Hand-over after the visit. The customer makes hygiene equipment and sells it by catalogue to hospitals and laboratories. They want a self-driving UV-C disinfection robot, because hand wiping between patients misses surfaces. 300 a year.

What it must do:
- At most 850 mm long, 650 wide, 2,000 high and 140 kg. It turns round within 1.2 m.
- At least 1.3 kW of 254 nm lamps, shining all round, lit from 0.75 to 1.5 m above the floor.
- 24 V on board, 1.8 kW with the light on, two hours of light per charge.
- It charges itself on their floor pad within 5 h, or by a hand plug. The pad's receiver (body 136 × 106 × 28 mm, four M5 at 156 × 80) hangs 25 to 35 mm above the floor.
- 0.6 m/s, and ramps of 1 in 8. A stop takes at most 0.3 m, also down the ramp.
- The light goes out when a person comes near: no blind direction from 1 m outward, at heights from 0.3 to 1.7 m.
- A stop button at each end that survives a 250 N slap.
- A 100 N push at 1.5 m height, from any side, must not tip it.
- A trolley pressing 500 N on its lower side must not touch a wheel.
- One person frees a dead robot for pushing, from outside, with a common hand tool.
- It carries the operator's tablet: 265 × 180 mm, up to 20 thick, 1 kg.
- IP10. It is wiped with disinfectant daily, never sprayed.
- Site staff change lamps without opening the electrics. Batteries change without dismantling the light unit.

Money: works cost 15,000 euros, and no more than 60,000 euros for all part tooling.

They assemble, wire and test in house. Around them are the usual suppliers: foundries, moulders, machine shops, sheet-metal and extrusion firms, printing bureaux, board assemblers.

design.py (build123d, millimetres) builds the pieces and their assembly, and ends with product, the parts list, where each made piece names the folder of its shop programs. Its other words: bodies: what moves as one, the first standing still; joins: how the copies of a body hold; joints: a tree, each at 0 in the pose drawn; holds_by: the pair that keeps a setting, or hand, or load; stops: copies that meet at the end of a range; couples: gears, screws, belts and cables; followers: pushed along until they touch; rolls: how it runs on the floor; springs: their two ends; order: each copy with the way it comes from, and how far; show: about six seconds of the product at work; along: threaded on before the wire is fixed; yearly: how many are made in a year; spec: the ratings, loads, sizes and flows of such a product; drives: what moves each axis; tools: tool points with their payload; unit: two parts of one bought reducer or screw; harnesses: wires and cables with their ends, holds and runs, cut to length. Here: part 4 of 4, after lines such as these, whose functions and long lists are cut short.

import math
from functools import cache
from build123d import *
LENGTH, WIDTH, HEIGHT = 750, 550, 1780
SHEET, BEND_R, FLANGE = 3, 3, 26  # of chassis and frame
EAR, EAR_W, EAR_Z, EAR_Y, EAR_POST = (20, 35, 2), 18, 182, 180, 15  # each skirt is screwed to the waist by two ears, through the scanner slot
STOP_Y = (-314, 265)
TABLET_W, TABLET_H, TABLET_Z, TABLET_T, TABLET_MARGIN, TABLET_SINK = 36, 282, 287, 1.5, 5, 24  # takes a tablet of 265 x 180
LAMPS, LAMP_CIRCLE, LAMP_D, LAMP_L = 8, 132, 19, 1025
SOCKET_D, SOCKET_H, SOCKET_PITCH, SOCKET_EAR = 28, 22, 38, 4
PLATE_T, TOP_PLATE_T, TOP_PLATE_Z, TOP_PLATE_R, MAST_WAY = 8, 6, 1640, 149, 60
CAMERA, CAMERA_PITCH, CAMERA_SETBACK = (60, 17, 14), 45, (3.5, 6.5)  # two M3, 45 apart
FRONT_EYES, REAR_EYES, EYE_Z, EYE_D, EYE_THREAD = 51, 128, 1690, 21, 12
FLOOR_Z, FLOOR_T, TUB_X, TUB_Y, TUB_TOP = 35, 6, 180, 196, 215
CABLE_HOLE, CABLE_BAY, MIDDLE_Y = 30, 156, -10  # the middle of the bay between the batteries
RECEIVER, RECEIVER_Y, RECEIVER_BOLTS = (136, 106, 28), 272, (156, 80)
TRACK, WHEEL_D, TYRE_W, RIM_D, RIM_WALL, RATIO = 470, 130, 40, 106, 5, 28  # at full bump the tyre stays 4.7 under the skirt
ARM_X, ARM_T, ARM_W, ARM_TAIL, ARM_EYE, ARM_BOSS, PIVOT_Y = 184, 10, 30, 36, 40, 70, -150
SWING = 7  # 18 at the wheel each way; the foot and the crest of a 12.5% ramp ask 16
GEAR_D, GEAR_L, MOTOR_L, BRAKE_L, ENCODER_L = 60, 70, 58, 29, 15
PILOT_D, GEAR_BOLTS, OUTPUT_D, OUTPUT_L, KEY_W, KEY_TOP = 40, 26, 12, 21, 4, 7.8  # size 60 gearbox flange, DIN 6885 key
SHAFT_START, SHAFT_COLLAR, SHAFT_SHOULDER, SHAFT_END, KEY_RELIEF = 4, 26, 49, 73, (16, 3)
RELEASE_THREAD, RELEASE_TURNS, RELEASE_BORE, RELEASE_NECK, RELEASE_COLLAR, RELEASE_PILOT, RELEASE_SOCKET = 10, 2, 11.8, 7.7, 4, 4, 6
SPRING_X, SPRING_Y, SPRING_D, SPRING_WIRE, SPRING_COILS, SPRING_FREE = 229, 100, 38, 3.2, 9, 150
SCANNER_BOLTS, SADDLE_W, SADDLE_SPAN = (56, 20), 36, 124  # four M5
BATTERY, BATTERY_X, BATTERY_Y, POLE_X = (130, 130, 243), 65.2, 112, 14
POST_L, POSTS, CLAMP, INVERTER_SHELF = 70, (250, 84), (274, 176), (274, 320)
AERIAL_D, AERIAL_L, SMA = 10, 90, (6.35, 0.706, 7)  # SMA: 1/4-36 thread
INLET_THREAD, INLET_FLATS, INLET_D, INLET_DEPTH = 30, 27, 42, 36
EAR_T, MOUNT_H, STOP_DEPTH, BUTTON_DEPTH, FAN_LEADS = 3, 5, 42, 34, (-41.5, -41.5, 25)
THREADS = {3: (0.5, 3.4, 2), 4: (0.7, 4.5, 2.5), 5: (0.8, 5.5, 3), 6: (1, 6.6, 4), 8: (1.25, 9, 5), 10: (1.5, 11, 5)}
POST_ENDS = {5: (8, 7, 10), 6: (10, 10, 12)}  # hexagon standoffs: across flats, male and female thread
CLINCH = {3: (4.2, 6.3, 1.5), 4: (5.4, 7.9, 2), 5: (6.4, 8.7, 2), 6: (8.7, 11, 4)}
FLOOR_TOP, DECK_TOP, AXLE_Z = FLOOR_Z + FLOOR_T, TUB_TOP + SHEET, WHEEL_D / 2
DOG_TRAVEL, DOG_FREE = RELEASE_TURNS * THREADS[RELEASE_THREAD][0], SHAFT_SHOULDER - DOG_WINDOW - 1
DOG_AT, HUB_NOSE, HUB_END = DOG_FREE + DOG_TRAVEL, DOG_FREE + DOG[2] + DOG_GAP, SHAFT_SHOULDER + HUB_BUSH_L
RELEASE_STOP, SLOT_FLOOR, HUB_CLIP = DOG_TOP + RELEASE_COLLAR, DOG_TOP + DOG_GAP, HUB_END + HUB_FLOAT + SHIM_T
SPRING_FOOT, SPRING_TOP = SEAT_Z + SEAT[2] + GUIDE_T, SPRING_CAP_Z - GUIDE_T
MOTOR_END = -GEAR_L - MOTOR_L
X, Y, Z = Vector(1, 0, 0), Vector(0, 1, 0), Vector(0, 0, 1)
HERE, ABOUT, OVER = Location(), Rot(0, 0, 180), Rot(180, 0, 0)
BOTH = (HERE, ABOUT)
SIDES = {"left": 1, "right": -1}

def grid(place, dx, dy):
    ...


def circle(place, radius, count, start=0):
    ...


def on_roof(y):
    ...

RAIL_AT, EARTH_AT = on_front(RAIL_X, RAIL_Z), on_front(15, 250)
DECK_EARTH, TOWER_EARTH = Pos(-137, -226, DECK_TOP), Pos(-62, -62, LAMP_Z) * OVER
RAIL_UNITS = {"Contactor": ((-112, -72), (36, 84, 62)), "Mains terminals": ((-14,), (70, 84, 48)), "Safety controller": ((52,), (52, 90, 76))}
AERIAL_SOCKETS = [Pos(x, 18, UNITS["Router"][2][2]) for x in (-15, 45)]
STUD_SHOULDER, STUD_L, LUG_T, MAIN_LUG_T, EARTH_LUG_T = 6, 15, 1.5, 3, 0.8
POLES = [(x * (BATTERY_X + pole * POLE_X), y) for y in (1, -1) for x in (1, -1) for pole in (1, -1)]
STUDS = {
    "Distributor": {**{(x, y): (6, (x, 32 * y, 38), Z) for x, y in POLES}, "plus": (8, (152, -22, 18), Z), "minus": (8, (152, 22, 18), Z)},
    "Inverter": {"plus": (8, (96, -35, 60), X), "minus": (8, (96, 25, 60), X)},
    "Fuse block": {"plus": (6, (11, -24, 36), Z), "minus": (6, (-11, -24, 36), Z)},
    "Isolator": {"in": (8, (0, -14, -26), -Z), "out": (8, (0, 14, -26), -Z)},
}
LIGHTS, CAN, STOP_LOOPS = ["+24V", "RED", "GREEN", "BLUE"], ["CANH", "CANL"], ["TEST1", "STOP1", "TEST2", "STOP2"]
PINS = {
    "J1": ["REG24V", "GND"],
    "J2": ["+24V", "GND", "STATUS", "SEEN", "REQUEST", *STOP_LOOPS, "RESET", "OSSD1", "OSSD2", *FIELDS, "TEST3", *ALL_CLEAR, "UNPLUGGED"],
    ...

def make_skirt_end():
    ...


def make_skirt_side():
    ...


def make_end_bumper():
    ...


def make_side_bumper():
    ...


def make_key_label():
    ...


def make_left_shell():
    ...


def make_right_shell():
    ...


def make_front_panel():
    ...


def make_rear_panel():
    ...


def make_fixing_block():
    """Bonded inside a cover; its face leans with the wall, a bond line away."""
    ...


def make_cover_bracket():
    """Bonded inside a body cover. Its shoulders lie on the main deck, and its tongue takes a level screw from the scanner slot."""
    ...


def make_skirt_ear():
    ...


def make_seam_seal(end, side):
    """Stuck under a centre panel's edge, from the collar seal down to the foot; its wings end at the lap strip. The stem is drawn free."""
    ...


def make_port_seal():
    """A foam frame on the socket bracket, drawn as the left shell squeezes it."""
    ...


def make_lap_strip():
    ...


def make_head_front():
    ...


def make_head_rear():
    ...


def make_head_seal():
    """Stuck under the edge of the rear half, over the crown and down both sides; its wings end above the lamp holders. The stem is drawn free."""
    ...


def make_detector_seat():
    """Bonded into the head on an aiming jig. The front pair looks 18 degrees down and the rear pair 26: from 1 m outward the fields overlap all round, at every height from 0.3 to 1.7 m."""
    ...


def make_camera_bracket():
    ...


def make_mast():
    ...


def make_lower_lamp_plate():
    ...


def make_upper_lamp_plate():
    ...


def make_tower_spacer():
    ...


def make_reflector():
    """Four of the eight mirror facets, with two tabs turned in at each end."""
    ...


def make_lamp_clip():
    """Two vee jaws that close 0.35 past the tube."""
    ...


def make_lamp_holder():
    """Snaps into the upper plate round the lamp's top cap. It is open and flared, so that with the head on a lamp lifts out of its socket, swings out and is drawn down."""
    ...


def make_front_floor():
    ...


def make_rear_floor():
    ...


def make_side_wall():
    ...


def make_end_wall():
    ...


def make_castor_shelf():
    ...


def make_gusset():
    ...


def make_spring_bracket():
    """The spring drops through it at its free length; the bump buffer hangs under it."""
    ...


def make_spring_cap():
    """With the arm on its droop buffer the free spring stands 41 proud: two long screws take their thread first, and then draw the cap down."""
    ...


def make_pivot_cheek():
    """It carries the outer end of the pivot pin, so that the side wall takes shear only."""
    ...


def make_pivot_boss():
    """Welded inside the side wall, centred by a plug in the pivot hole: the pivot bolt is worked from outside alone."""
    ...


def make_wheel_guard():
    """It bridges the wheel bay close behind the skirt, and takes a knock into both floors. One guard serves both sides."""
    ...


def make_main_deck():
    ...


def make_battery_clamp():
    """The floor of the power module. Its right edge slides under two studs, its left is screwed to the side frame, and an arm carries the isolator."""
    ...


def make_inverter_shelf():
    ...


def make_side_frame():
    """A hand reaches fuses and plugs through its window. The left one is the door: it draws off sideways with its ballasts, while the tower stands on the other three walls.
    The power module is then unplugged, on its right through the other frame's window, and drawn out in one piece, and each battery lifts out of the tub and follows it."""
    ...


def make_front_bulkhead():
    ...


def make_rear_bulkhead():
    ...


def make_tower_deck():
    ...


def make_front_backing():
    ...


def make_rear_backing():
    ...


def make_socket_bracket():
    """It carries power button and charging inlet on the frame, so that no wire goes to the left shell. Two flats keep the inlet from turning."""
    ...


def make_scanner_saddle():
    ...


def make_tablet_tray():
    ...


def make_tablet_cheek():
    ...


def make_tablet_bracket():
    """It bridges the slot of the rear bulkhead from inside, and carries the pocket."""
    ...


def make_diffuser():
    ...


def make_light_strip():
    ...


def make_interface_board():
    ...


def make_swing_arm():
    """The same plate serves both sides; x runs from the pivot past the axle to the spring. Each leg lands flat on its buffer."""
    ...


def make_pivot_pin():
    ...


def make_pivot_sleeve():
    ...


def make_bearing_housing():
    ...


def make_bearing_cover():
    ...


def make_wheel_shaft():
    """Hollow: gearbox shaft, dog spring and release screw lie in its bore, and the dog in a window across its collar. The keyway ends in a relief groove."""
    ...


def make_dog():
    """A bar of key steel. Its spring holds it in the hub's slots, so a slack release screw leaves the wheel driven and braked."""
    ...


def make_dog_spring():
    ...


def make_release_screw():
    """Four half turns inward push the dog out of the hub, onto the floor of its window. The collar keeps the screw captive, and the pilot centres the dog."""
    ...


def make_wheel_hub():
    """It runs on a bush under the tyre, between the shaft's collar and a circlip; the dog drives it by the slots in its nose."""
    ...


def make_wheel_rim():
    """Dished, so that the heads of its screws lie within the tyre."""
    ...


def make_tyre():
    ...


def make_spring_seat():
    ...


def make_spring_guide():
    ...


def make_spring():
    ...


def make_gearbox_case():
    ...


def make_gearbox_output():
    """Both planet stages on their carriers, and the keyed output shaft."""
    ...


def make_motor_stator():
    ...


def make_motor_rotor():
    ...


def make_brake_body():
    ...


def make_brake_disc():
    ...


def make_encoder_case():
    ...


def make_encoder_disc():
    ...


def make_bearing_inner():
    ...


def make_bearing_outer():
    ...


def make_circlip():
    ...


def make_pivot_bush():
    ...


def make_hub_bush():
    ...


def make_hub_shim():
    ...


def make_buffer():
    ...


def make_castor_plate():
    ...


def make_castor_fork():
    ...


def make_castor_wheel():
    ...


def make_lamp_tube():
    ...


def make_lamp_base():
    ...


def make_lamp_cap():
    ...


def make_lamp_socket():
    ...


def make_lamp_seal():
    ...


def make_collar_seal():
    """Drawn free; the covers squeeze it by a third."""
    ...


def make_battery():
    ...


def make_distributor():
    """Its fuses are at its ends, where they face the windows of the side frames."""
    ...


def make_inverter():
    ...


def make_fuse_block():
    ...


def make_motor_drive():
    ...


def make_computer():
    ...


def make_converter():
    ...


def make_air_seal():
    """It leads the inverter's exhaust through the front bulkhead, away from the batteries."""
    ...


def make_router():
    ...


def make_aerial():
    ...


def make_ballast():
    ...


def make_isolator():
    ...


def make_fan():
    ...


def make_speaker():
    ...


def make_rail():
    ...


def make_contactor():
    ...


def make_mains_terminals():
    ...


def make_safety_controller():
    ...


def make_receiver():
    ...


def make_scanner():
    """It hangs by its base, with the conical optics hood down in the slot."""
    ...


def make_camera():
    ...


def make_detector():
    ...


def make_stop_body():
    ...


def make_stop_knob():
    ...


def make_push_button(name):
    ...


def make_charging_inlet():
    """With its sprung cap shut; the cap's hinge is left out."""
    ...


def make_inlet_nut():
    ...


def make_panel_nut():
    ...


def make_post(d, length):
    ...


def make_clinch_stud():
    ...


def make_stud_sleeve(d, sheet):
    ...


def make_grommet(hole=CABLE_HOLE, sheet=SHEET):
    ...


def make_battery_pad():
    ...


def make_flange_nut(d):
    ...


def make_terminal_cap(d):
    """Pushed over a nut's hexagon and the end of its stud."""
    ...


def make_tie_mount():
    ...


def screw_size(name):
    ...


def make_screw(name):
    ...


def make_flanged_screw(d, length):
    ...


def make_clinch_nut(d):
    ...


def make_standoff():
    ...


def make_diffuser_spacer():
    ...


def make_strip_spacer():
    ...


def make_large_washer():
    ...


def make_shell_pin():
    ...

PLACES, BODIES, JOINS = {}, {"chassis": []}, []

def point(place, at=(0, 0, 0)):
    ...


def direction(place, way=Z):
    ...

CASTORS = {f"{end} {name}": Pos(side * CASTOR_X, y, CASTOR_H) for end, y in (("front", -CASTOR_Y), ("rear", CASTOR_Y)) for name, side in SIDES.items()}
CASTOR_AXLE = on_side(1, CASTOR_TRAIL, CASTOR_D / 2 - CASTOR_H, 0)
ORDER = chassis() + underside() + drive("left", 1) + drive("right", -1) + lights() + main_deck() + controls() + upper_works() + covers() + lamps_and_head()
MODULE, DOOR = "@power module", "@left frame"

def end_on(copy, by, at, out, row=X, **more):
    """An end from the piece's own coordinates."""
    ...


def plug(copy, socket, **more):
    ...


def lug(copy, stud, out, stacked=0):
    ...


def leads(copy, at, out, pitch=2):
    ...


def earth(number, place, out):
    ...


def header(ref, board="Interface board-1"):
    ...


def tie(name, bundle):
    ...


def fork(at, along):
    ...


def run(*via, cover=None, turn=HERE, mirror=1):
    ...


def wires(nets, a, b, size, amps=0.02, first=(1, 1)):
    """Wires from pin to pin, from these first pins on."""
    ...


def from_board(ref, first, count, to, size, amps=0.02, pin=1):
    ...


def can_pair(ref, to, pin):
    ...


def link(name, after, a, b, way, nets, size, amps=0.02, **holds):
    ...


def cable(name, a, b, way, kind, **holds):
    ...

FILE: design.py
def power_harnesses():
    found = []
    for k, place in enumerate(PLACES["Battery"], 1):
        x, end = round(place.position.X, 1), 1 if place.position.Y > 0 else -1
        plus, minus = (min(POLES, key=lambda stud: math.dist(stud, (x - pole * end * POLE_X, end))) for pole in (1, -1))
        reach = 72 - 10 * end
        found.append({
            "name": f"Battery {k}", "after": "Distributor-1",
            "ends": {"pack": plug(f"Battery-{k}", "power", keyed="either way", after=MODULE), "plus": lug("Distributor-1", plus, Y * end), "minus": lug("Distributor-1", minus, Y * end)},
            "holds": {}, "runs": [run("pack", reach + 30, "plus"), run("pack", reach + 30, "minus")],
            "wires": wires([f"PACK_{k}"], "pack", "plus", "10 mm2 silicone", 23) + wires(["GND"], "pack", "minus", "10 mm2 silicone", 23, (2, 1))})
    ways = [run("a", 120, (82, 178, 373), (81, 172, 346), (78, 151, 320), "b", cover="twisted"), run("a", 175, (35, 146, 332), (-35, 146, 332), "b", cover="twisted"),
            run("a", 190, (-80, 136, 335), (-72, 85, 351), "t", 210, (-72, -105, 351), (-80, -156, 335), "b", cover="twisted"), run("a", 175, (-35, -166, 332), (35, -166, 332), "b", cover="twisted")]
    for k, way in enumerate(ways, 1):
        source = plug(f"Battery-{k - 1}", "out", keyed="either way", after=MODULE) if k > 1 else header("J9")
        holds = {"t": tie("packs", 3.5)} if "t" in way["via"] else {}
        found.append(link(f"Battery {k} data", "@inverter shelf" if holds else MODULE, source, plug(f"Battery-{k}", "in", keyed="either way", after=MODULE), way, PINS["J9"], "AWG24", **holds))
    main = "25 mm2 silicone"
    return found + [
        link("Charging pad", "@main deck", leads("Charging receiver-1", (-20, -10, RECEIVER[2]), Z, 9), plug("Distributor-1", "pad", fitted_in_place=True, after=MODULE),
             run("a", 130, (-25, 262, 100), (-60, 262, 120), "t", 440, (-142, 245, 124), (-150, 196, 131), (-153, 90, 135), (-156, 30, 170), (-156, 25, 218), (-166, 20, 285), "b", cover="braid"), ["PAD", "GND"], "16 mm2 silicone", 40, t=tie("pad", 15)),
        link("Charging inlet", "@port", end_on("Charging inlet-1", "ferrule", (0, -3, -INLET_DEPTH), -Z, pitch=12), plug("Distributor-1", "inlet", keyed="blue housing", after=MODULE),
             run("a", 120, (142, 248, 562), (128, 228, 535), "t0", 290, (205, 230, 500), (218, 225, 420), (205, 186, 348), (170, 178, 328), "t", 200, (70, 178, 325), (28, 152, 308), (4, 115, 308), "b", cover="braid"),
             ["INLET", "GND"], "10 mm2 silicone", 40, t0=tie("port", 13), t=tie("inlet", 13)),
        link("Charge enable", MODULE, header("J10"), plug("Distributor-1", "enable"), run("a", 180, (104, 168, 365), (106, 150, 325), (102, 100, 312), "b", cover="twisted"), PINS["J10"], "AWG24"),
        link("Main plus", "Isolator-1", lug("Distributor-1", "plus", -Y), lug("Isolator-1", "in", -Z), run("a", 160, (150, -90, 299), (144, -142, 285), "b"), ["PACK"], main, 90),
        link("Main switched", "Isolator-1", lug("Isolator-1", "out", Z), lug("Inverter-1", "plus", -Y), run("a", 160, (135, -165, 403), (98, -128, 424), "b"), ["MAIN"], main, 90),
        link("Main minus", "Isolator-1", lug("Distributor-1", "minus", Y), lug("Inverter-1", "minus", Y), run("a", 220, (152, 66, 335), (150, 58, 388), (115, 47, 420), (86, 27, 424), "b"), ["GND"], main, 90),
        link("Fuse block plus", "Isolator-1", lug("Inverter-1", "plus", -Z, MAIN_LUG_T), lug("Fuse block-1", "plus", -Y), run("a", 175, (92, -48, 380), (120, 10, 386), "b"), ["MAIN"], main, 20),
        link("Fuse block minus", "Isolator-1", lug("Inverter-1", "minus", (0, 0.6, -0.8), MAIN_LUG_T), lug("Fuse block-1", "minus", -Y), run("a", 80, (86, 22, 395), "b"), ["GND"], main, 20),
        link("Drive supply", MODULE, plug("Fuse block-1", "drive"), plug("Motor drive-1", "supply"),
             run("a", 255, (166, 90, 358), (164, 76, 285), (148, 24, 254), (105, 20, 252), "b"), ["DRIVE", "GND"], "AWG12 silicone", 16),
        link("Converter supply", "Converter-1", plug("Fuse block-1", "logic"), plug("Converter-1", "in", keyed="black housing"), run("a", 90, (38, 145, 380), "b", cover="twisted"), ["LOGIC", "GND"], "AWG18", 3.7),
        link("Board supply", MODULE, plug("Converter-1", "out", keyed="white housing"), header("J1"), run("a", 200, (0, 146, 424), (80, 150, 418), (126, 160, 395), "b", cover="twisted"), PINS["J1"], "AWG18", 3.4),
    ]


def motor_harnesses():
    found, top = [], GEAR_D / 2 + 7
    for k, (name, turn) in enumerate(zip(SIDES, BOTH), 1):
        power, feedback = (leads(f"Motor stator-{k}", (x, top, MOTOR_END + 24), Z, pitch) for x, pitch in ((-6, 2.4), (7, 1)))
        turn = Pos(0, MIDDLE_Y) * turn
        phases, signals = ([f"{net}_{k}" for net in nets.split()] for nets in ("U V W", "HALL1 HALL2 HALL3 A+ A- B+ B-"))
        found.append(link(f"Motor {name}", "Motor drive-1", power, plug("Motor drive-1", f"{name} power"),
                          run("a", 215, (125, -8, 130), (134, -8, 165), (114, -5, 216), (100, -7, 245), "b", cover="braid", turn=turn), phases, "AWG18 silicone", 8))
        found[-1]["wires"] += wires([f"BRAKE+_{k}", f"BRAKE-_{k}"], "a", "b", "AWG22 silicone", 0.4, (4, 4))
        found.append(link(f"Feedback {name}", "Motor drive-1", feedback, plug("Motor drive-1", f"{name} feedback", keyed="label"),
                          run("a", 220, (125, 10, 130), (134, 10, 165), (114, 6, 216), (100, 9, 245), "b", cover="grey braid", turn=turn), ["+5V", "GND", *signals], "AWG26 flex"))
    return found


def mains_harnesses():
    def poles(number, side):
        return end_on(f"Contactor-{number}", "ferrule", (0, side * RAIL_UNITS["Contactor"][1][1] / 2, 40), Y * side, pitch=12)

    size, outlets = "1.5 mm2 600 V", {"left": (1, 2), "right": (4, 3)}
    found = [
        {"name": "Mains in", "after": "Safety controller-1",
         "ends": {"inverter": plug("Inverter-1", "mains", after=MODULE), "k1": poles(1, -1), "k2": poles(2, -1), "block": plug("Mains terminals-1", "in"),
                  "earth": earth(1, EARTH_AT, -X), "deck": earth(2, DECK_EARTH, Y)},
         "holds": {"y": fork((-128, -204, 250), (1, -1, 0)), "t0": tie("inverter", 6.6), "t": tie("mains", 3)},
         "runs": [run("inverter", 240, (-146, -40, 392), (-152, -140, 385), (-162, -180, 355), "t0", 95, (-158, -186, 272), "y", 75, (-114, -238, 262), "k1", cover="orange braid"),
                  run("y", 80, (-100, -212, 248), "t", 80, (-22, -226, 256), "block"),
                  run("k2", 100, (-62, -246, 264), (-28, -240, 262), "block"), run("earth", 64, (-8, -212, 250), "block"), run("deck", 70, (-138, -192, 223), (-142, -186, 240), "y")],
         "wires": wires(["L_IN", "N_IN"], "inverter", "k1", size, 6.8) + wires(["L", "N"], "k2", "block", size, 6.8) + wires(["PE"], "inverter", "block", size, 0, (3, 3)) + wires(["PE"], "earth", "block", size, 0, (1, 4))
         + wires(["PE"], "deck", "block", size, 0, (1, 5))},
        link("Contactor link", "Safety controller-1", poles(1, 1), poles(2, 1), run("a", 80, (-92, -244, 412), "b"), ["L_MID", "N_MID"], size, 6.8),
        {"name": "Mains out", "after": DOOR,
         "ends": {"block": plug("Mains terminals-1", "out"), "tower": earth(3, TOWER_EARTH, -Y) | {"after": "Screw M4x6-3"}, **{f"b{n}": plug(f"Ballast-{n}", "mains") for n in (1, 2, 3, 4)}},
         "holds": {key: hold for name, side in SIDES.items() for key, hold in ((name, tie(name + " mains", 8)), (name + "_t", tie(name + " frame", 6.6)), (name + "_y", fork((side * 222, -130, 480), Y)))},
         "runs": [way for name, side in SIDES.items() for way in (
             run("block", 195 + 15 * side, (14 - 14 * side, -226, 428), (85, -208, 452), name, 135, (198, -198, 458), (220, -162, 476), name + "_y", 145, (216, -58, 476), name + "_t", 130, (210, 42, 474), (221, 74, 484), f"b{outlets[name][1]}", cover="orange braid", mirror=side),
             run(name + "_y", 47, (220, -100, 484), f"b{outlets[name][0]}", mirror=side))]
         + [run("right", 280, (-122, -210, 474), (-114, -198, 506), (-85, -150, 522), (-62, -105, 585), "tower")],
         "wires": [wire for n in (1, 2, 3, 4) for wire in wires(["L", "N", "PE"], "block", f"b{n}", "1 mm2 600 V", 1.7, (3 * n - 2, 1))] + wires(["PE"], "block", "tower", size, 0, (13, 1))},
    ]
    for half, (name, turn) in enumerate(zip(SIDES, BOTH)):
        ways = {  # lamp on the left side: ballast, socket, way
            7: (1, 1, run("a", 150, (8, -131, 545), (42, -128, 512), "t", 163, (165, -124, 512), (194, -123, 495), "b", cover="white sleeve", turn=turn)),
            8: (1, 2, run("a", 135, (100, -88, 545), (122, -76, 512), "t", 88, (190, -60, 498), "b", cover="white sleeve", turn=turn)),
            1: (2, 1, run("a", 125, (130, 4, 545), (140, 15, 514), "t", 87, (192, 57, 498), "b", cover="white sleeve", turn=turn)),
            2: (2, 2, run("a", 130, (100, 95, 545), (122, 99, 512), "t", 88, (190, 119, 498), "b", cover="white sleeve", turn=turn))}
        for lamp, (ballast, socket, way) in ways.items():
            n = (lamp - 1 + half * LAMPS // 2) % LAMPS + 1
            found.append(link(f"Lamp {n}", DOOR, leads(f"Lamp socket-{n}", Z * -SOCKET_H, -Z), plug(f"Ballast-{ballast + 2 * half}", f"lamp {socket}", keyed="coding pins"), way,
                              [f"LAMP{n}{pin}" for pin in "ABCD"], "0.75 mm2 PTFE 600 V", 2.1, t=tie(f"{name} lamp {lamp}", 5)))
    return found


def looms():
    signal, light = "AWG24", "AWG26"
    front = {
        "name": "Front loom", "after": DOOR,
        "ends": {"board": header("J8"), "guard": header("J2"), "safety": plug("Safety controller-1", "loom"), "motion": plug("Safety controller-1", "drive"), "drive": plug("Motor drive-1", "control"),
                 **{f"fan{k}": leads(f"Fan-{k}", FAN_LEADS, Z) for k in (1, 2)},
                 "side": header("J1", "Light strip-1") | {"after": "@main deck"}, "end": header("J1", "Light strip-4"), "b1": plug("Ballast-1", "control"), "b2": plug("Ballast-2", "control")},
        "holds": {"t1": tie("front loom", 11.5), "t2": tie("left rear", 11), "t3": tie("left front", 11), "t4": tie("safety", 9.5), "t5": tie("left ballasts", 3),
                  "y1": fork((CABLE_BAY, 138, 230), Y), "y2": fork((CABLE_BAY, -5, 229), Y), "y3": fork((CABLE_BAY, -148, 232), Y), "y4": fork((222, -120, 228), Y)},
        "runs": [run("board", 120, (88, 250, 345), (93, 219, 315), "t1"), run("guard", 130, (122, 252, 345), (102, 221, 315), "t1", 150, (102, 208, 252), (132, 202, 238), (153, 175, 232), "y1", 80, "t2", 70, "y2", 60, "t3", 90, "y3",
                     110, (151, -186, 242), (125, -205, 250), "t4", 70, (58, -218, 260), "safety", cover="braid"),
                 run("y1", 125, (160, 112, 214), (155, 128, 182), (157, 150, 167), "side"), run("t3", 165, (160, -110, 216), (154, -130, 180), (152, -168, 166), "end"),
                 run("y2", 110, (146, -32, 234), (100, -37, 240), "drive"), run("t4", 80, (72, -220, 252), (66, -243, 264), "motion"),
                 run("t4", 190, (66, -216, 250), (30, -270, 256), (-8, -316, 262), "fan1"), run("t4", 85, (76, -214, 250), (88, -236, 262), "fan2"),
                 run("y3", 128, (185, -178, 230), (220, -156, 228), "y4", 132, "t5", 120, (217, 78, 233), "b2"), run("y4", 45, (220, -97, 236), "b1")],
        "wires": wires(PINS["J2"][:2], "guard", "safety", "AWG20", 0.6) + wires(PINS["J2"][2:], "guard", "safety", light, first=(3, 3))
        + from_board("J8", 3, 2, "drive", signal, pin=3) + wires(["STO1", "STO2", "TRACK_A1", "TRACK_B1", "TRACK_A2", "TRACK_B2"], "motion", "drive", light, first=(1, 5))
        + from_board("J8", 5, 2, "fan1", signal, 0.1) + from_board("J8", 15, 2, "fan2", signal, 0.1)
        + [wire for strip, ballast in (("side", "b1"), ("end", "b2")) for wire in from_board("J8", 7, 4, strip, light, 0.05) + from_board("J8", 11, 4, ballast, light)],
        "cables": [can_pair("J8", "drive", 1)]}
    rear = {
        "name": "Rear loom", "after": DOOR,
        "ends": {"board": header("J3"), "computer": plug("Computer-1", "system"), "router": plug("Router-1", "supply"), "speaker": end_on("Speaker-1", "solder", (0, -20, 22), -Y, pitch=8),
                 "end": header("J1", "Light strip-2"), "side": header("J1", "Light strip-3") | {"after": "@main deck"}, "b1": plug("Ballast-3", "control"), "b2": plug("Ballast-4", "control")},
        "holds": {"t1": tie("rear loom", 7.5), "t2": tie("crossing", 7), "t3": tie("right rear", 3), "t4": tie("right front", 3), "t5": tie("right ballasts", 3),
                  "y1": fork((-45, 268, 292), Z), "y3": fork((-134, 198, 238), (1, 1, 0)), "y4": fork((-222, 120, 228), Y), "y5": fork((-148, 138, 228), Y)},
        "runs": [run("board", 110, (60, 246, 348), (52, 216, 322), "t1", 85, (42, 205, 262), "t2", 145, (-75, 206, 252), "y3", 70, (-146, 170, 230), "y5", 75, "t3", 145, "t4", cover="braid"),
                 run("t4", 135, (-154, -110, 218), (-153, -128, 182), (-157, -150, 167), "side"), run("y5", 145, (-156, 112, 214), (-154, 130, 180), (-152, 168, 166), "end"),
                 run("t1", 110, (55, 216, 268), (58, 255, 242), "speaker"),
                 run("t2", 115, (-32, 218, 256), (-43, 256, 266), "y1", 115, (-48, 280, 362), "computer"), run("y1", 45, (-55, 260, 314), "router"),
                 run("y3", 146, (-160, 180, 226), (-190, 176, 226), (-220, 154, 228), "y4", 132, "t5", 120, (-217, -78, 233), "b2"), run("y4", 45, (-220, 97, 236), "b1")],
        "wires": from_board("J3", 1, 2, "computer", "AWG20", 1.9) + from_board("J3", 5, 2, "router", signal, 0.5)
        + wires(["AUDIO+", "AUDIO-"], "computer", "speaker", light, 0.6, (5, 1))
        + [wire for strip, ballast in (("side", "b1"), ("end", "b2")) for wire in from_board("J3", 7, 4, strip, light, 0.05) + from_board("J3", 11, 4, ballast, light)],
        "cables": [can_pair("J3", "computer", 3)]}
    head = {
        "name": "Head", "after": "@tower",
        "ends": {"board": header("J5"), **{f"eye{k}": plug(f"Detector-{k}", "plug", keyed="label") for k in (1, 2, 3, 4)},
                 "usb1": plug("Computer-1", "ahead"), "usb2": plug("Computer-1", "down"), "camera1": plug("Camera-1", "usb"), "camera2": plug("Camera-2", "usb")},
        "holds": {"y1": fork((0, 125, 510), Y), "t1": tie("mast foot", 9), "t2": tie("mast head", 9), "t3": tie("detectors", 3), "y2": fork((-45, 48, 1662), X)},
        "runs": [run("board", 190, (67, 236, 480), (55, 215, 515), (28, 162, 514), "y1"), run("usb1", 145, (-55, 205, 530), (-26, 162, 518), "y1"), run("usb2", 160, (-70, 205, 534), (-34, 160, 518), "y1"),
                 run("y1", 41, "t1", 1306, (0, 25, 525), (0, 0, 600), (-8, 0, 1590), (4, 3, 1640), (35, 9, 1660), "t2", cover="braid"),
                 run("t2", 185, (108, 4, 1678), (104, -35, 1710), (82, -74, 1708), "camera1"), run("t2", 255, (112, 14, 1685), (108, -25, 1735), (82, -100, 1742), "camera2"),
                 run("t2", 150, (98, -4, 1660), (76, -34, 1680), (86, -58, 1708), "eye1"), run("t2", 150, (98, 26, 1666), (72, 46, 1690), (88, 66, 1712), "eye3"),
                 run("t2", 150, (98, 32, 1657), (60, 62, 1660), "t3", 60, "y2", 175, (-72, 20, 1675), (-80, -52, 1708), "eye2"), run("y2", 110, (-68, 44, 1685), (-86, 64, 1712), "eye4")],
        "wires": [wire for k in (1, 2, 3, 4) for wire in from_board("J5", 3 * k - 2, 3, f"eye{k}", light)],
        "cables": [{"kind": "USB cable", "d": 4, "from": f"usb{k}", "to": f"camera{k}", "amps": 0.7} for k in (1, 2)]}
    return [front, rear, head]


def signal_harnesses():
    colours = ("white", "brown", "green", "yellow", "grey", "pink", "blue", "red")  # DIN 47100
    sensor = {"kind": "8x0.14 cable", "d": 5.2, "cores": [[net, str(k), str(k), colour, 0.17] for k, (net, colour) in enumerate(zip(PINS["J4"], colours), 1)]}
    ethernet, size = {"kind": "Cat6", "d": 4.5}, "AWG24"
    return [
        link("Front stop", "@tower", leads("Stop body-1", Z * -STOP_DEPTH, -Z), plug("Safety controller-1", "stop", keyed="coding pins"), run("a", 130, (6, -278, 398), (26, -278, 410), (46, -268, 428), "b"), [net + "_F" for net in STOP_LOOPS], size),
        link("Inverter enable", MODULE, plug("Inverter-1", "remote"), plug("Safety controller-1", "inverter"), run("a", 75, (44, -222, 420), "b", cover="twisted"), ["RUN", "RUN_RETURN"], size),
        {"name": "Port", "after": "@port",
         "ends": {"board": header("J7"), "power": plug("Power button-1", "plug"), "inlet": plug("Charging inlet-1", "contact")},
         "holds": {"y": fork((100, 258, 548), (1, 0, 2))},
         "runs": [run("board", 155, (132, 244, 466), (94, 258, 486), (90, 258, 520), "y", cover="twisted"), run("y", 55, (105, 270, 570), "power"), run("y", 80, (120, 258, 570), (146, 266, 566), "inlet")],
         "wires": from_board("J7", 1, 4, "power", size) + from_board("J7", 5, 2, "inlet", size)},
        {"name": "Rear panel", "after": "@tower",
         "ends": {"board": header("J6"), "stop": end_on("Stop body-2", "lead", (10, 0, 7 - STOP_DEPTH), X, Y, pitch=2), "reset": plug("Push button-1", "plug", keyed="label"), "function": plug("Push button-2", "plug", keyed="label")},
         "holds": {"y": fork((68, 265, 552), X)},
         "runs": [run("board", 145, (102, 238, 470), (86, 240, 500), (86, 250, 540), "y", cover="braid"), run("y", 75, (42, 263, 572), "stop"), run("y", 150, (34, 280, 568), (0, 286, 578), (-36, 284, 572), "reset"), run("y", 65, (46, 284, 564), "function")],
         "wires": from_board("J6", 1, 4, "stop", size) + from_board("J6", 5, 2, "reset", size) + from_board("J6", 7, 2, "function", size)},
        {"name": "Coils", "after": "Safety controller-1",
         "ends": {"safety": plug("Safety controller-1", "coils", keyed="coding pins"), **{f"k{n}": plug(f"Contactor-{n}", "coil", keyed="coding pins") for n in (1, 2)}},
         "holds": {"y": fork((-42, -304, 359), X)},
         "runs": [run("safety", 115, (34, -314, 359), "y", cover="braid"), run("y", 95, (-102, -300, 359), "k1"), run("y", 50, (-68, -294, 359), "k2")],
         "wires": [wire for n in (1, 2) for wire in wires([f"COIL{n}", "GND", "+24V", f"MIRROR{n}"], "safety", f"k{n}", size, 0.1, (4 * n - 3, 1))]},
        cable("Front scanner", plug("Scanner-2", "system", keyed="A-coded"), plug("Safety controller-1", "scanner", keyed="coding pins"), run("a", 315, (-150, -272, 320), (-108, -322, 318), (0, -334, 315), (44, -320, 315), "b"), sensor),
        cable("Rear scanner", plug("Scanner-1", "system", keyed="A-coded"), header("J4"), run("a", 145, (170, 262, 345), (168, 248, 382), "b"), sensor),
        cable("Front scanner data", plug("Scanner-2", "lan", keyed="D-coded"), plug("Router-1", "front"),
              run("a", 230, (-194, -228, 326), (-222, -228, 300), (-206, -218, 260), (-176, -194, 234), "t0", 92, "t1", 145, "t2", 185, (-168, 150, 234), (-156, 200, 246), "b"), ethernet,
              t0=tie("lan nose", 4.5), t1=tie("lan front", 4.5), t2=tie("lan rear", 4.5)),
        cable("Rear scanner data", plug("Scanner-1", "lan", keyed="D-coded"), plug("Router-1", "rear"),
              run("a", 230, (154, 229, 319), (122, 255, 316), (68, 290, 288), "t", 150, (-60, 300, 288), (-99, 290, 315), "b"), ethernet, t=tie("lan", 4.5)),
        cable("Computer data", plug("Computer-1", "lan"), plug("Router-1", "lan"), run("a", 135, (-212, 224, 400), (-210, 224, 346), "b"), ethernet),
    ]


HARNESSES = motor_harnesses() + power_harnesses() + mains_harnesses() + looms() + signal_harnesses()


def copies(name, piece):
    return [place * piece for place in PLACES[name]]


if __name__ == "__main__":
    assembly = Compound(children=[
        *copies("Rear floor", make_rear_floor()),  # Rear floor
        *copies("Side wall", make_side_wall()),  # Side wall
        *copies("Front floor", make_front_floor()),  # Front floor
        *copies("End wall", make_end_wall()),  # End wall
        *copies("Gusset", make_gusset()),  # Gusset
        *copies("Castor shelf", make_castor_shelf()),  # Castor shelf
        *copies("Spring bracket", make_spring_bracket()),  # Spring bracket
        *copies("Pivot cheek", make_pivot_cheek()),  # Pivot cheek
        *copies("Spring cap", make_spring_cap()),  # Spring cap
        *copies("Clinch nut M6", make_clinch_nut(6)),  # Clinch nut M6
        *copies("Grommet", make_grommet()),  # Grommet
        *copies("Tie mount", make_tie_mount()),  # Tie mount
        *copies("Castor plate", make_castor_plate()),  # Castor plate
        *copies("Castor fork", make_castor_fork()),  # Castor fork
        *copies("Castor wheel", make_castor_wheel()),  # Castor wheel
        *copies("Charging receiver", make_receiver()),  # Charging receiver
        *copies("Wheel shaft", make_wheel_shaft()),  # Wheel shaft
        *copies("Bearing cover", make_bearing_cover()),  # Bearing cover
        *copies("Bearing inner ring", make_bearing_inner()),  # Bearing inner ring
        *copies("Bearing outer ring", make_bearing_outer()),  # Bearing outer ring
        *copies("Circlip", make_circlip()),  # Circlip
        *copies("Bearing housing", make_bearing_housing()),  # Bearing housing
        *copies("Swing arm", make_swing_arm()),  # Swing arm
        *copies("Pivot sleeve", make_pivot_sleeve()),  # Pivot sleeve
        *copies("Pivot bush", make_pivot_bush()),  # Pivot bush
        *copies("Pivot pin", make_pivot_pin()),  # Pivot pin
        *copies("Spring seat", make_spring_seat()),  # Spring seat
        *copies("Gearbox case", make_gearbox_case()),  # Gearbox case
        *copies("Gearbox output", make_gearbox_output()),  # Gearbox output
        *copies("Motor stator", make_motor_stator()),  # Motor stator
        *copies("Motor rotor", make_motor_rotor()),  # Motor rotor
        *copies("Brake body", make_brake_body()),  # Brake body
        *copies("Brake disc", make_brake_disc()),  # Brake disc
        *copies("Encoder case", make_encoder_case()),  # Encoder case
        *copies("Encoder disc", make_encoder_disc()),  # Encoder disc
        *copies("Wheel hub", make_wheel_hub()),  # Wheel hub
        *copies("Hub bush", make_hub_bush()),  # Hub bush
        *copies("Hub shim", make_hub_shim()),  # Hub shim
        *copies("Dog", make_dog()),  # Dog
        *copies("Dog spring", make_dog_spring()),  # Dog spring
        *copies("Release screw", make_release_screw()),  # Release screw
        *copies("Large washer", make_large_washer()),  # Large washer
        *copies("Buffer", make_buffer()),  # Buffer
        *copies("Pivot boss", make_pivot_boss()),  # Pivot boss
        *copies("Wheel guard", make_wheel_guard()),  # Wheel guard
        *copies("Spring", make_spring()),  # Spring
        *copies("Spring guide", make_spring_guide()),  # Spring guide
        *copies("Wheel rim", make_wheel_rim()),  # Wheel rim
        *copies("Tyre", make_tyre()),  # Tyre
        *copies("Strip spacer", make_strip_spacer()),  # Strip spacer
        *copies("Light strip", make_light_strip()),  # Light strip
        *copies("Diffuser spacer", make_diffuser_spacer()),  # Diffuser spacer
        *copies("Diffuser", make_diffuser()),  # Diffuser
        *copies("Main deck", make_main_deck()),  # Main deck
        *copies("Clinch nut M4", make_clinch_nut(4)),  # Clinch nut M4
        *copies("Motor drive", make_motor_drive()),  # Motor drive
        *copies("Battery", make_battery()),  # Battery
        *copies("Battery clamp", make_battery_clamp()),  # Battery clamp
        *copies("Battery pad", make_battery_pad()),  # Battery pad
        *copies("Post", make_post(6, POST_L)),  # Post
        *copies("Ear post", make_post(5, EAR_POST)),  # Ear post
        *copies("Clinch stud", make_clinch_stud()),  # Clinch stud
        *copies("Clinch nut M5", make_clinch_nut(5)),  # Clinch nut M5
        *copies("Hook sleeve", make_stud_sleeve(6, SHEET)),  # Hook sleeve
        *copies("Distributor", make_distributor()),  # Distributor
        *copies("Flange nut M6", make_flange_nut(6)),  # Flange nut M6
        *copies("Inverter shelf", make_inverter_shelf()),  # Inverter shelf
        *copies("Inverter", make_inverter()),  # Inverter
        *copies("Fuse block", make_fuse_block()),  # Fuse block
        *copies("Converter", make_converter()),  # Converter
        *copies("Air seal", make_air_seal()),  # Air seal
        *copies("Front bulkhead", make_front_bulkhead()),  # Front bulkhead
        *copies("Rear bulkhead", make_rear_bulkhead()),  # Rear bulkhead
        *copies("Standoff", make_standoff()),  # Standoff
        *copies("Fan", make_fan()),  # Fan
        *copies("Speaker", make_speaker()),  # Speaker
        *copies("Scanner", make_scanner()),  # Scanner
        *copies("Scanner saddle", make_scanner_saddle()),  # Scanner saddle
        *copies("Isolator", make_isolator()),  # Isolator
        *copies("Flange nut M8", make_flange_nut(8)),  # Flange nut M8
        *copies("Terminal cap M6", make_terminal_cap(6)),  # Terminal cap M6
        *copies("Terminal cap M8", make_terminal_cap(8)),  # Terminal cap M8
        *copies("Rail", make_rail()),  # Rail
        *copies("Contactor", make_contactor()),  # Contactor
        *copies("Mains terminals", make_mains_terminals()),  # Mains terminals
        *copies("Safety controller", make_safety_controller()),  # Safety controller
        *copies("Computer", make_computer()),  # Computer
        *copies("Router", make_router()),  # Router
        *copies("Aerial", make_aerial()),  # Aerial
        *copies("Interface board", make_interface_board()),  # Interface board
        *copies("Tablet tray", make_tablet_tray()),  # Tablet tray
        *copies("Tablet cheek", make_tablet_cheek()),  # Tablet cheek
        *copies("Tablet bracket", make_tablet_bracket()),  # Tablet bracket
        *copies("Side frame", make_side_frame()),  # Side frame
        *copies("Ballast", make_ballast()),  # Ballast
        *copies("Mast", make_mast()),  # Mast
        *copies("Lower lamp plate", make_lower_lamp_plate()),  # Lower lamp plate
        *copies("Lamp socket", make_lamp_socket()),  # Lamp socket
        *copies("Lamp seal", make_lamp_seal()),  # Lamp seal
        *copies("Collar seal", make_collar_seal()),  # Collar seal
        *copies("Tower spacer", make_tower_spacer()),  # Tower spacer
        *copies("Upper lamp plate", make_upper_lamp_plate()),  # Upper lamp plate
        *copies("Upper grommet", make_grommet(MAST_WAY, TOP_PLATE_T)),  # Upper grommet
        *copies("Lower grommet", make_grommet(MAST_WAY, PLATE_T)),  # Lower grommet
        *copies("Reflector", make_reflector()),  # Reflector
        *copies("Clinch nut M3", make_clinch_nut(3)),  # Clinch nut M3
        *copies("Lamp clip", make_lamp_clip()),  # Lamp clip
        *copies("Tower deck", make_tower_deck()),  # Tower deck
        *copies("Front backing", make_front_backing()),  # Front backing
        *copies("Rear backing", make_rear_backing()),  # Rear backing
        *copies("Socket bracket", make_socket_bracket()),  # Socket bracket
        *copies("Port seal", make_port_seal()),  # Port seal
        *copies("Front panel", make_front_panel()),  # Front panel
        *copies("Fixing block", make_fixing_block()),  # Fixing block
        *copies("Lap strip", make_lap_strip()),  # Lap strip
        *copies("Cover bracket", make_cover_bracket()),  # Cover bracket
        *copies("Front left seal", make_seam_seal(-1, 1)),  # Front left seal
        *copies("Front right seal", make_seam_seal(-1, -1)),  # Front right seal
        *copies("Rear left seal", make_seam_seal(1, 1)),  # Rear left seal
        *copies("Rear right seal", make_seam_seal(1, -1)),  # Rear right seal
        *copies("Stop body", make_stop_body()),  # Stop body
        *copies("Stop knob", make_stop_knob()),  # Stop knob
        *copies("Panel nut", make_panel_nut()),  # Panel nut
        *copies("Rear panel", make_rear_panel()),  # Rear panel
        *copies("Push button", make_push_button("Push button")),  # Push button
        *copies("Power button", make_push_button("Power button")),  # Power button
        *copies("Left shell", make_left_shell()),  # Left shell
        *copies("Shell pin", make_shell_pin()),  # Shell pin
        *copies("Charging inlet", make_charging_inlet()),  # Charging inlet
        *copies("Inlet nut", make_inlet_nut()),  # Inlet nut
        *copies("Right shell", make_right_shell()),  # Right shell
        *copies("Skirt end", make_skirt_end()),  # Skirt end
        *copies("End bumper", make_end_bumper()),  # End bumper
        *copies("Skirt side", make_skirt_side()),  # Skirt side
        *copies("Side bumper", make_side_bumper()),  # Side bumper
        *copies("Key label", make_key_label()),  # Key label
        *copies("Skirt ear", make_skirt_ear()),  # Skirt ear
        *copies("Skirt sleeve", make_stud_sleeve(5, FLOOR_T)),  # Skirt sleeve
        *copies("Lamp base", make_lamp_base()),  # Lamp base
        *copies("Lamp tube", make_lamp_tube()),  # Lamp tube
        *copies("Lamp cap", make_lamp_cap()),  # Lamp cap
        *copies("Lamp holder", make_lamp_holder()),  # Lamp holder
        *copies("Camera bracket", make_camera_bracket()),  # Camera bracket
        *copies("Camera", make_camera()),  # Camera
        *copies("Head front", make_head_front()),  # Head front
        *copies("Detector", make_detector()),  # Detector
        *copies("Detector seat", make_detector_seat()),  # Detector seat
        *copies("Head seal", make_head_seal()),  # Head seal
        *copies("Head rear", make_head_rear()),  # Head rear
        *copies("Cap screw M5x45", make_screw("Cap screw M5x45")),  # Cap screw M5x45
        *copies("Cap screw M6x12", make_screw("Cap screw M6x12")),  # Cap screw M6x12
        *copies("Cap screw M8x25", make_screw("Cap screw M8x25")),  # Cap screw M8x25
        *copies("Cap screw M8x70", make_screw("Cap screw M8x70")),  # Cap screw M8x70
        *copies("Screw M3x16", make_screw("Screw M3x16")),  # Screw M3x16
        *copies("Screw M3x6", make_screw("Screw M3x6")),  # Screw M3x6
        *copies("Screw M3x8", make_screw("Screw M3x8")),  # Screw M3x8
        *copies("Screw M4x10", make_screw("Screw M4x10")),  # Screw M4x10
        *copies("Screw M4x12", make_screw("Screw M4x12")),  # Screw M4x12
        *copies("Screw M4x6", make_screw("Screw M4x6")),  # Screw M4x6
        *copies("Screw M4x8", make_screw("Screw M4x8")),  # Screw M4x8
        *copies("Screw M5x10", make_screw("Screw M5x10")),  # Screw M5x10
        *copies("Screw M5x12", make_screw("Screw M5x12")),  # Screw M5x12
        *copies("Screw M5x16", make_screw("Screw M5x16")),  # Screw M5x16
        *copies("Screw M6x12", make_screw("Screw M6x12")),  # Screw M6x12
        *copies("Screw M6x16", make_screw("Screw M6x16")),  # Screw M6x16
        *copies("Screw M6x20", make_screw("Screw M6x20")),  # Screw M6x20
        *copies("Screw M8x12", make_screw("Screw M8x12")),  # Screw M8x12
        *copies("Screw M6x50", make_screw("Screw M6x50")),  # Screw M6x50
        *copies("Flanged screw M5x10", make_flanged_screw(5, 10)),  # Flanged screw M5x10
        *copies("Flanged screw M5x16", make_flanged_screw(5, 16)),  # Flanged screw M5x16
        *copies("Flanged screw M6x12", make_flanged_screw(6, 12)),  # Flanged screw M6x12
    ])


# ---------------------------------------------------------------- the product

WHITE, ANTHRACITE = "#f1f0f2 paint", "#262a33 plastic"
MADE = {
    ("mild steel S235", "black paint"): ["Front floor", "Rear floor", "Front backing", "Rear backing", "Side wall", "End wall", "Castor shelf", "Gusset", "Spring bracket", "Pivot boss", "Wheel guard",
                                         "Main deck", "Battery clamp", "Inverter shelf", "Socket bracket"],
    ("mild steel S235", "zinc steel"): ["Bearing cover", "Pivot cheek", "Spring cap"],
    ("steel C45", "blackened steel"): ["Wheel shaft", "Wheel hub", "Dog", "Release screw"],
    ("stainless steel 303", "stainless steel"): ["Pivot pin"],
    ("stainless spring steel 301", "stainless steel"): ["Lamp clip"],
    ("spring steel", "blackened steel"): ["Spring", "Dog spring"],
    ("aluminium 5052-H32", "aluminium"): ["Side frame", "Front bulkhead", "Rear bulkhead", "Scanner saddle", "Camera bracket", "Tablet tray", "Tablet cheek", "Tablet bracket"],
    ("aluminium 5052-H32", "polished aluminium"): ["Reflector"],
    ("aluminium 5052-H32", "black paint"): ["Cover bracket"],
    ("aluminium 6061-T6", "aluminium"): ["Swing arm", "Pivot sleeve", "Bearing housing", "Wheel rim", "Tower deck", "Tower spacer", "Upper lamp plate", "Fixing block"],
    ("aluminium 6061-T6", WHITE): ["Lower lamp plate"],
    ("aluminium 6063-T6", "aluminium"): ["Mast", "Spring seat"],
    ("aluminium 6063-T6", "black paint"): ["Skirt ear"],
    ("ABS", WHITE): ["Left shell", "Right shell", "Front panel", "Rear panel", "Head front", "Head rear", "Detector seat"],
    ("ABS", ANTHRACITE): ["Skirt end", "Skirt side", "Lap strip"],
    ("PC", "#35d6a0 plastic"): ["Diffuser"],
    ("PTFE", "white plastic"): ["Lamp holder"],
    ("acetal (POM)", "white plastic"): ["Spring guide"],
    ("rubber NR", "#2c3a4a rubber"): ["Tyre"],
    ("FR4", "green"): ["Interface board"],
    ("FR4", "white"): ["Light strip"],
}

def bought(name, material, finish, grams, *threads):
    return {"bought": name, "material": material, "finish": finish, "grams": grams, **({"threads": list(threads)} if threads else {})}


def thread(male, d, pitch, start, end, place=HERE):
    return {"male": male, "d": d, "pitch": pitch, "from": point(place, Z * start), "to": point(place, Z * end)}


GEARMOTOR = "brushless motor 24 V 170 W 3200 rpm with two-stage planetary gearbox 28:1, spring brake 1 N m and 1024-line encoder"
CASTOR = "apparatus swivel castor, 75 x 25 rubber wheel, 100 high, 24 trail, 60 kg"
LAMP = "UV-C amalgam lamp 180 W 254 nm, ozone-free, 19 x 1025, G10q base"
STOP = "emergency stop button 22 mm, 29 mm head, yellow collar, twist release, 2 NC"
SEAM_SEAL = "self-adhesive silicone sponge T-profile 16 x 4"
PANEL_THREAD = thread(True, 22, 1.5, -14, -0.5)
BOUGHT = {
    "Gearbox case": bought(GEARMOTOR, "steel", "blackened steel", 720, *[thread(False, 5, 0.8, 0, -12, hole) for hole in circle(HERE, GEAR_BOLTS, 4, 45)]),
    "Gearbox output": bought(GEARMOTOR, "steel", "steel", 380),
    "Motor stator": bought(GEARMOTOR, "steel", "black paint", 760),
    "Motor rotor": bought(GEARMOTOR, "steel", "steel", 215),
    "Brake body": bought(GEARMOTOR, "steel", "zinc steel", 305),
    "Brake disc": bought(GEARMOTOR, "steel", "blackened steel", 25),
    "Encoder case": bought(GEARMOTOR, "PC", "black plastic", 30),
    "Encoder disc": bought(GEARMOTOR, "aluminium", "aluminium", 5),
    "Bearing inner ring": {"bought": "BEARING 6004"},
    "Bearing outer ring": {"bought": "BEARING 6004"},
    "Circlip": bought("shaft circlip DIN 471 for 20", "spring steel", "blackened steel", 1.5),
    "Pivot bush": bought("flanged polymer bush 16 x 18 x 12", "PA6", "dark grey plastic", 1.3),
    "Hub bush": bought("wrapped plain bush 20 x 23 x 20", "bronze", "bronze", 17),
    "Hub shim": bought("shim ring DIN 988 20 x 28 x 1", "steel", "steel", 2.4),
    "Buffer": bought("rubber buffer 20 x 10, one stud M6", "rubber", "black rubber", 9, thread(True, 6, 1, 0, -6)),
    "Castor plate": bought(CASTOR, "zinc steel", "zinc steel", 153),
    "Castor fork": bought(CASTOR, "zinc steel", "zinc steel", 194),
    "Castor wheel": bought(CASTOR, "rubber", "dark grey rubber", 92),
    "Battery": bought("lithium NMC battery 24 V 40 Ah with protection board, thermistor and gauge on CAN, SB50 socket, and an output switch worked by an outside button", "ABS", "#27466e plastic", 8000),
    "Distributor": bought("battery busbar unit 24 V with four 40 A pack fuses, a 125 A main fuse, and two charge inputs, each fused 50 A, with back-to-back MOSFETs that block both ways unless their enable loop is closed", "PBT", "#b3261e plastic", 1300),
    "Isolator": bought("lockable battery disconnect switch 48 V 200 A", "PBT", "red plastic", 280),
    "Inverter": bought("sine inverter 24 V to 230 V 2000 W, forced-air cooled, with remote enable, 10 A breaker and 30 mA residual current trip", "aluminium", "#3a6ea5 paint", 5200),
    "Fuse block": bought("blade fuse block 32 V, 20 A and 7.5 A, with return bus", "PBT", "black plastic", 110),
    "Converter": bought("DC-DC converter 18 to 36 V in, 24 V 5 A out", "aluminium", "black paint", 220),
    "Air seal": bought("self-adhesive foam frame 174 x 66 x 25, squeezed to 18", "foam", "black rubber", 6),
    "Aerial": bought("rod aerial 0.7 to 6 GHz, SMA", "TPE", "black plastic", 10, thread(False, *SMA[:2], 0, SMA[2] + 1)),
    "Ballast": bought("electronic twin ballast 230 V for two 180 W amalgam lamps, with enable input and fault contact", "aluminium", "aluminium", 1500),
    "Contactor": bought("rail contactor, 2 poles 230 V 20 A, coil 24 V, with mirror contact", "PA6", "light grey plastic", 230),
    "Mains terminals": bought("rail distribution block 230 V 12 A, L N PE, four outlets", "PA6", "grey plastic", 160),
    "Safety controller": bought("programmable safety controller 24 V, PL d, with speed monitoring of two encoders", "PA6", "yellow plastic", 350),
    "Motor drive": bought("dual brushless servo drive 24 V, 2 x 10 A, 20 A peak, with CAN, safe torque off, encoder and brake outputs", "aluminium", "black paint", 650),
    "Computer": bought("fanless navigation computer 24 V 45 W with CAN and audio amplifier", "aluminium", "dark grey paint", 1100),
    "Router": bought("dual-band wireless and cellular router 12 V 6 W", "aluminium", "grey paint", 300, *[thread(True, *SMA[:2], 0, SMA[2], socket) for socket in AERIAL_SOCKETS]),
    "Charging receiver": bought("inductive charging receiver 24 V 40 A", "PA6", "black plastic", 1500),
    "Scanner": bought("safety laser scanner 24 V 4 W, 275 degrees, with switched fields", "aluminium", "black plastic", 670, *[thread(False, 5, 0.8, 0, -9, hole) for hole in grid(HERE, *SCANNER_BOLTS)]),
    "Camera": bought("stereo depth camera module 60 x 17 x 14, 80 x 55 degrees, USB 5 V", "aluminium", "black plastic", 22, *[thread(False, 3, 0.5, 0, 5, hole) for hole in grid(HERE, CAMERA_PITCH, 0)]),
    "Detector": bought("passive infrared person detector 24 V, 120 degree lens, normally closed PNP output, M12 x 1", "HDPE", "#dcdad6 plastic", 6, thread(True, EYE_THREAD, 1, -22, -0.5)),
    "Fan": bought("axial fan 120 x 120 x 25, 24 V 2.4 W, 110 m3/h, with finger guard", "PBT", "black plastic", 150),
    "Speaker": bought("loudspeaker 66 x 66, 8 ohm, 3 W", "steel", "blackened steel", 130),
    "Lamp tube": bought(LAMP, "glass", "clear", 175),
    "Lamp base": bought(LAMP, "ceramic", "#e6dccf paint", 30),
    "Lamp cap": bought(LAMP, "ceramic", "#e6dccf paint", 20),
    "Lamp socket": bought("ceramic socket G10q 600 V 3 A with PTFE leads", "ceramic", "white paint", 26),
    "Lamp seal": {"bought": "ORING 19.5x2", "material": "rubber FKM"},
    "Collar seal": bought("self-adhesive silicone foam tape 6 x 1.8, 930 long", "foam", "grey rubber", 4),
    **{f"{end} {hand} seal": bought(f"{SEAM_SEAL}, {length} long", "foam", "black rubber", grams) for end, length, grams in (("Front", 540, 6), ("Rear", 630, 8)) for hand in SIDES},
    "Head seal": bought(f"{SEAM_SEAL}, 570 long", "foam", "black rubber", 10),
    "Port seal": bought("self-adhesive closed-cell foam frame 106 x 68 x 12, squeezed to 8", "foam", "black rubber", 3),
    "Stop body": bought(STOP, "PA6", "#f0b000 plastic", 40, PANEL_THREAD),
    "Stop knob": bought(STOP, "PA6", "#c8202c plastic", 9),
    "Push button": bought("push button switch 22 mm, 1 NO, 24 V 1 A, with plug connection", "stainless steel", "stainless steel", 28, PANEL_THREAD),
    "Power button": bought("latching push button switch 22 mm, 2 NO, 24 V 1 A, with plug connection", "stainless steel", "stainless steel", 30, PANEL_THREAD),
    "Charging inlet": bought("twist-lock charging socket 30 mm with two flats, 48 V 50 A, with sprung cap, NC auxiliary contact and lever terminals for 10 mm2", "PA6", "black plastic", 70, thread(True, INLET_THREAD, 1.5, -14, -0.5)),
    "Inlet nut": bought("panel nut M30 x 1.5", "PA6", "grey plastic", 3, thread(False, INLET_THREAD, 1.5, 0, 5)),
    "Panel nut": bought("panel nut M22 x 1.5", "PA6", "grey plastic", 2, thread(False, 22, 1.5, 0, 5)),
    "Rail": bought("top-hat rail EN 60715 35 x 7.5 x 250", "steel", "zinc steel", 85),
    "Post": bought("hexagon standoff M6 x 70, male and female", "steel", "zinc steel", 46, thread(True, 6, 1, 0, -10), thread(False, 6, 1, POST_L, POST_L - 12)),
    "Ear post": bought("hexagon standoff M5 x 15, male and female", "steel", "blackened steel", 6, thread(True, 5, 0.8, 0, -POST_ENDS[5][1]), thread(False, 5, 0.8, EAR_POST, EAR_POST - POST_ENDS[5][2])),
    "Skirt sleeve": bought("spacer sleeve 5.2 x 8 x 6.5", "steel", "zinc steel", 1.5),
    "Hook sleeve": bought("spacer sleeve 6.2 x 8 x 3.5", "steel", "zinc steel", 0.6),
    "Grommet": bought("rubber grommet 30 x 24 x 3", "rubber", "black rubber", 3),
    "Lower grommet": bought("rubber grommet 60 x 54 x 8", "rubber", "black rubber", 9),
    "Upper grommet": bought("rubber grommet 60 x 54 x 6", "rubber", "black rubber", 8),
    "Battery pad": bought("self-adhesive EPDM foam strip 250 x 24 x 6, squeezed to 4", "foam", "black rubber", 5),
    "Diffuser spacer": bought("spacer sleeve 3.2 x 6 x 6", "PA6", "white plastic", 0.15),
    **{f"Flange nut M{d}": bought(f"serrated flange nut DIN 6923 M{d}", "steel", "zinc steel", grams, thread(False, d, THREADS[d][0], 0, d)) for d, grams in ((6, 3.3), (8, 7))},
    **{f"Terminal cap M{d}": bought(f"insulating push-on cap for nut M{d}", "LDPE", "black plastic", grams) for d, grams in ((6, 1.1), (8, 1.6))},
    "Tie mount": bought("adhesive cable tie mount 19 x 19", "PA6", "white plastic", 0.8),
    "End bumper": bought("self-adhesive D bumper profile 9 x 4, 760 long", "rubber", "#a9abae rubber", 30),
    "Side bumper": bought("self-adhesive D bumper profile 9 x 4, 395 long", "rubber", "#a9abae rubber", 16),
    "Key label": bought("self-adhesive polycarbonate label 60 x 36 x 0.5, printed: no brake when released; on a ramp, wedge both drive wheels first, and move with two people", "PC", "yellow plastic", 1.3),
    "Strip spacer": bought("spacer sleeve 3.2 x 6 x 3", "PA6", "white plastic", 0.1),
    "Large washer": bought("hardened washer DIN 6340 8.4 x 23 x 4", "steel", "blackened steel", 11),
    **{f"Flanged screw M{d}x{length}": bought(f"flanged button head screw ISO 7380-2 M{d} x {length}", "steel", finish, grams, thread(True, d, THREADS[d][0], 0, -length))
       for d, length, finish, grams in ((5, 10, "blackened steel", 2.7), (5, 16, "zinc steel", 3.4), (6, 12, "zinc steel", 4.4))},
    "Clinch stud": {"bought": "STUD M6x12"},
    "Standoff": {"bought": "STANDOFF M3x12"},
    "Shell pin": {"bought": "ISO4026 M5x20"},
    **{f"Clinch nut M{d}": {"bought": f"CLINCH M{d}"} for d in CLINCH},
    **{name: {"bought": screw_size(name)} for name in PLACES if name != screw_size(name)},
}
PIECES = {name: {"folder": name.lower().replace(" ", "_"), "material": material, "finish": finish} for (material, finish), names in MADE.items() for name in names} | BOUGHT
for unit, posts in STUDS.items():
    PIECES[unit]["threads"] = [thread(True, d, THREADS[d][0], 0, STUD_L, Plane(at, z_dir=axis).location) for d, at, axis in posts.values()]
for name in ("Lamp clip", "Collar seal", "Head seal", *[f"{end} {hand} seal" for end in ("Front", "Rear") for hand in SIDES]):
    PIECES[name]["flexible"] = True
PIECES["Release screw"]["threads"] = [thread(True, RELEASE_THREAD, THREADS[RELEASE_THREAD][0], RELEASE_STOP + 2 * THREADS[RELEASE_THREAD][0], SHAFT_END)]
PIECES["Wheel shaft"]["threads"] = [thread(False, RELEASE_THREAD, THREADS[RELEASE_THREAD][0], RELEASE_STOP, SHAFT_END)]


SILL = 3.8  # the arms' swing on a door sill of 10


def hinge(name, on, at, axis, **more):
    return {"name": name, "type": "hinge", "on": on, "moves": name, "at": at, "axis": list(axis), **more}


product = {
    "name": "UV-C disinfection robot",
    "yearly": 300,
    "pieces": PIECES,
    "bodies": BODIES,
    "joins": JOINS,
    "joints": [
        *[hinge(f"{name} arm", "chassis", [side * ARM_X, PIVOT_Y, AXLE_Z], X, range=[-SWING, SWING]) for name, side in SIDES.items()],
        *[hinge(f"{name} wheel", f"{name} arm", [side * TRACK / 2, 0, AXLE_Z], X) for name, side in SIDES.items()],
        *[hinge(f"{name} rotor", f"{name} arm", [side * (ARM_X - GEAR_L), 0, AXLE_Z], X) for name, side in SIDES.items()],
        # Before it drives off, the controller twitches each wheel and looks for the turn on the inertial sensor: a wheel left free is found
        *[{"name": f"{name} release", "type": "screw", "on": f"{name} wheel", "moves": f"{name} release", "at": [side * (ARM_X + HUB_END), 0, AXLE_Z], "axis": [-side, 0, 0], "pitch": THREADS[RELEASE_THREAD][0],
           "range": [0, 360 * RELEASE_TURNS], "holds_by": [f"Release screw-{k}", f"Wheel shaft-{k}"]} for k, (name, side) in enumerate(SIDES.items(), 1)],
        *[{"name": f"{name} dog", "type": "slide", "on": f"{name} wheel", "moves": f"{name} dog", "at": [side * (ARM_X + DOG_AT), 0, AXLE_Z], "axis": [-side, 0, 0], "range": [0, DOG_TRAVEL]} for name, side in SIDES.items()],
        *[hinge(f"{name} fork", "chassis", point(place), Z) for name, place in CASTORS.items()],
        *[hinge(f"{name} roller", f"{name} fork", point(place * CASTOR_AXLE), X) for name, place in CASTORS.items()],
        *[{"name": f"{end} stop", "type": "slide", "on": "chassis", "moves": f"{end} knob", "at": point(on_roof(y)), "axis": direction(on_roof(y), -Z), "range": [0, 5], "holds_by": [f"Stop body-{k}", f"Stop knob-{k}"]}
          for k, (end, y) in enumerate(zip(("front", "rear"), STOP_Y), 1)],
    ],
    "stops": [{"joint": f"{name} arm", "at": at, "between": [f"Swing arm-{k}", f"Buffer-{n}"]} for k, name in enumerate(SIDES, 1) for at, n in ((-SWING, 2 * k - 1), (SWING, 2 * k))]
    + [{"joint": f"{name} {joint}", "at": at, "between": [f"{piece}-{k}", f"Wheel shaft-{k}"]} for k, name in enumerate(SIDES, 1) for joint, at, piece in (("release", 0, "Release screw"), ("dog", DOG_TRAVEL, "Dog"))],
    "followers": [{"joint": f"{name} dog", "between": [f"Dog-{k}", f"Release screw-{k}"], "toward": -1} for k, name in enumerate(SIDES, 1)],
    "couples": [{"follows": f"{name} rotor", "drive": f"{name} wheel", "ratio": RATIO, "between": [f"Motor rotor-{k}", f"Gearbox output-{k}"], "unit": True} for k, name in enumerate(SIDES, 1)],
    "springs": [{"copy": f"Spring-{k}", "from": ["chassis", [side * SPRING_X, SPRING_Y, SPRING_TOP]], "to": [f"{name} arm", [side * SPRING_X, SPRING_Y, SPRING_FOOT]]} for k, (name, side) in enumerate(SIDES.items(), 1)]
    + [{"copy": f"Dog spring-{k}", "from": [f"{name} wheel", [side * (ARM_X + OUTPUT_L), 0, AXLE_Z]], "to": [f"{name} dog", [side * (ARM_X + DOG_AT), 0, AXLE_Z]]} for k, (name, side) in enumerate(SIDES.items(), 1)],
    # 0.5 N m through 28:1 at 87%; 661 degrees a second is 0.75 m/s. The stop of 0.5 s asks 190 N on the level, and 345 N down a 12.5% ramp.
    # Where the inertial sensor finds a slope the speed is held to 0.3 m/s, which asks 230 N: a damp ramp gives that
    "drives": [{"joint": f"{name} wheel", "by": [f"Motor stator-{k}", f"Motor rotor-{k}"], "rated": 12.2, "peak": 23.3, "speed": 661, "brake": True} for k, name in enumerate(SIDES, 1)],
    "rolls": {"along": [0, -1, 0], "wheels": [*[[f"{name} wheel", f"Tyre-{k}"] for k, name in enumerate(SIDES, 1)], *[[f"{name} roller", f"Castor wheel-{k}"] for k, name in enumerate(CASTORS, 1)]]},
    "tools": [{"on": "Tablet tray-1", "at": [0, TUB_Y + 80, TABLET_Z + TABLET_T], "payload_kg": 1}],  # the tablet is all that it carries
    "harnesses": HARNESSES,
    "order": ORDER,
    "show": [
        {"move": {"roll": 400}, "seconds": 1.5},
        {"move": {"roll": 480, "left arm": SILL, "right arm": SILL}, "seconds": 0.4},
        {"move": {"roll": 560, "left arm": 0, "right arm": 0}, "seconds": 0.4},
        {"light": True, "seconds": 1},
        {"move": {"roll": 900}, "light": True, "seconds": 1.5},
        {"move": {"roll": 800, **{f"{name} fork": 180 for name in CASTORS}}, "light": True, "seconds": 0.6},
        {"move": {"roll": 0}, "light": True, "seconds": 2},
    ],
    "spec": {"size": [WIDTH, LENGTH, HEIGHT], "grams": 120000, "volts": 24, "watts": 1800, "ip": 10, "run_hours": 2},
}
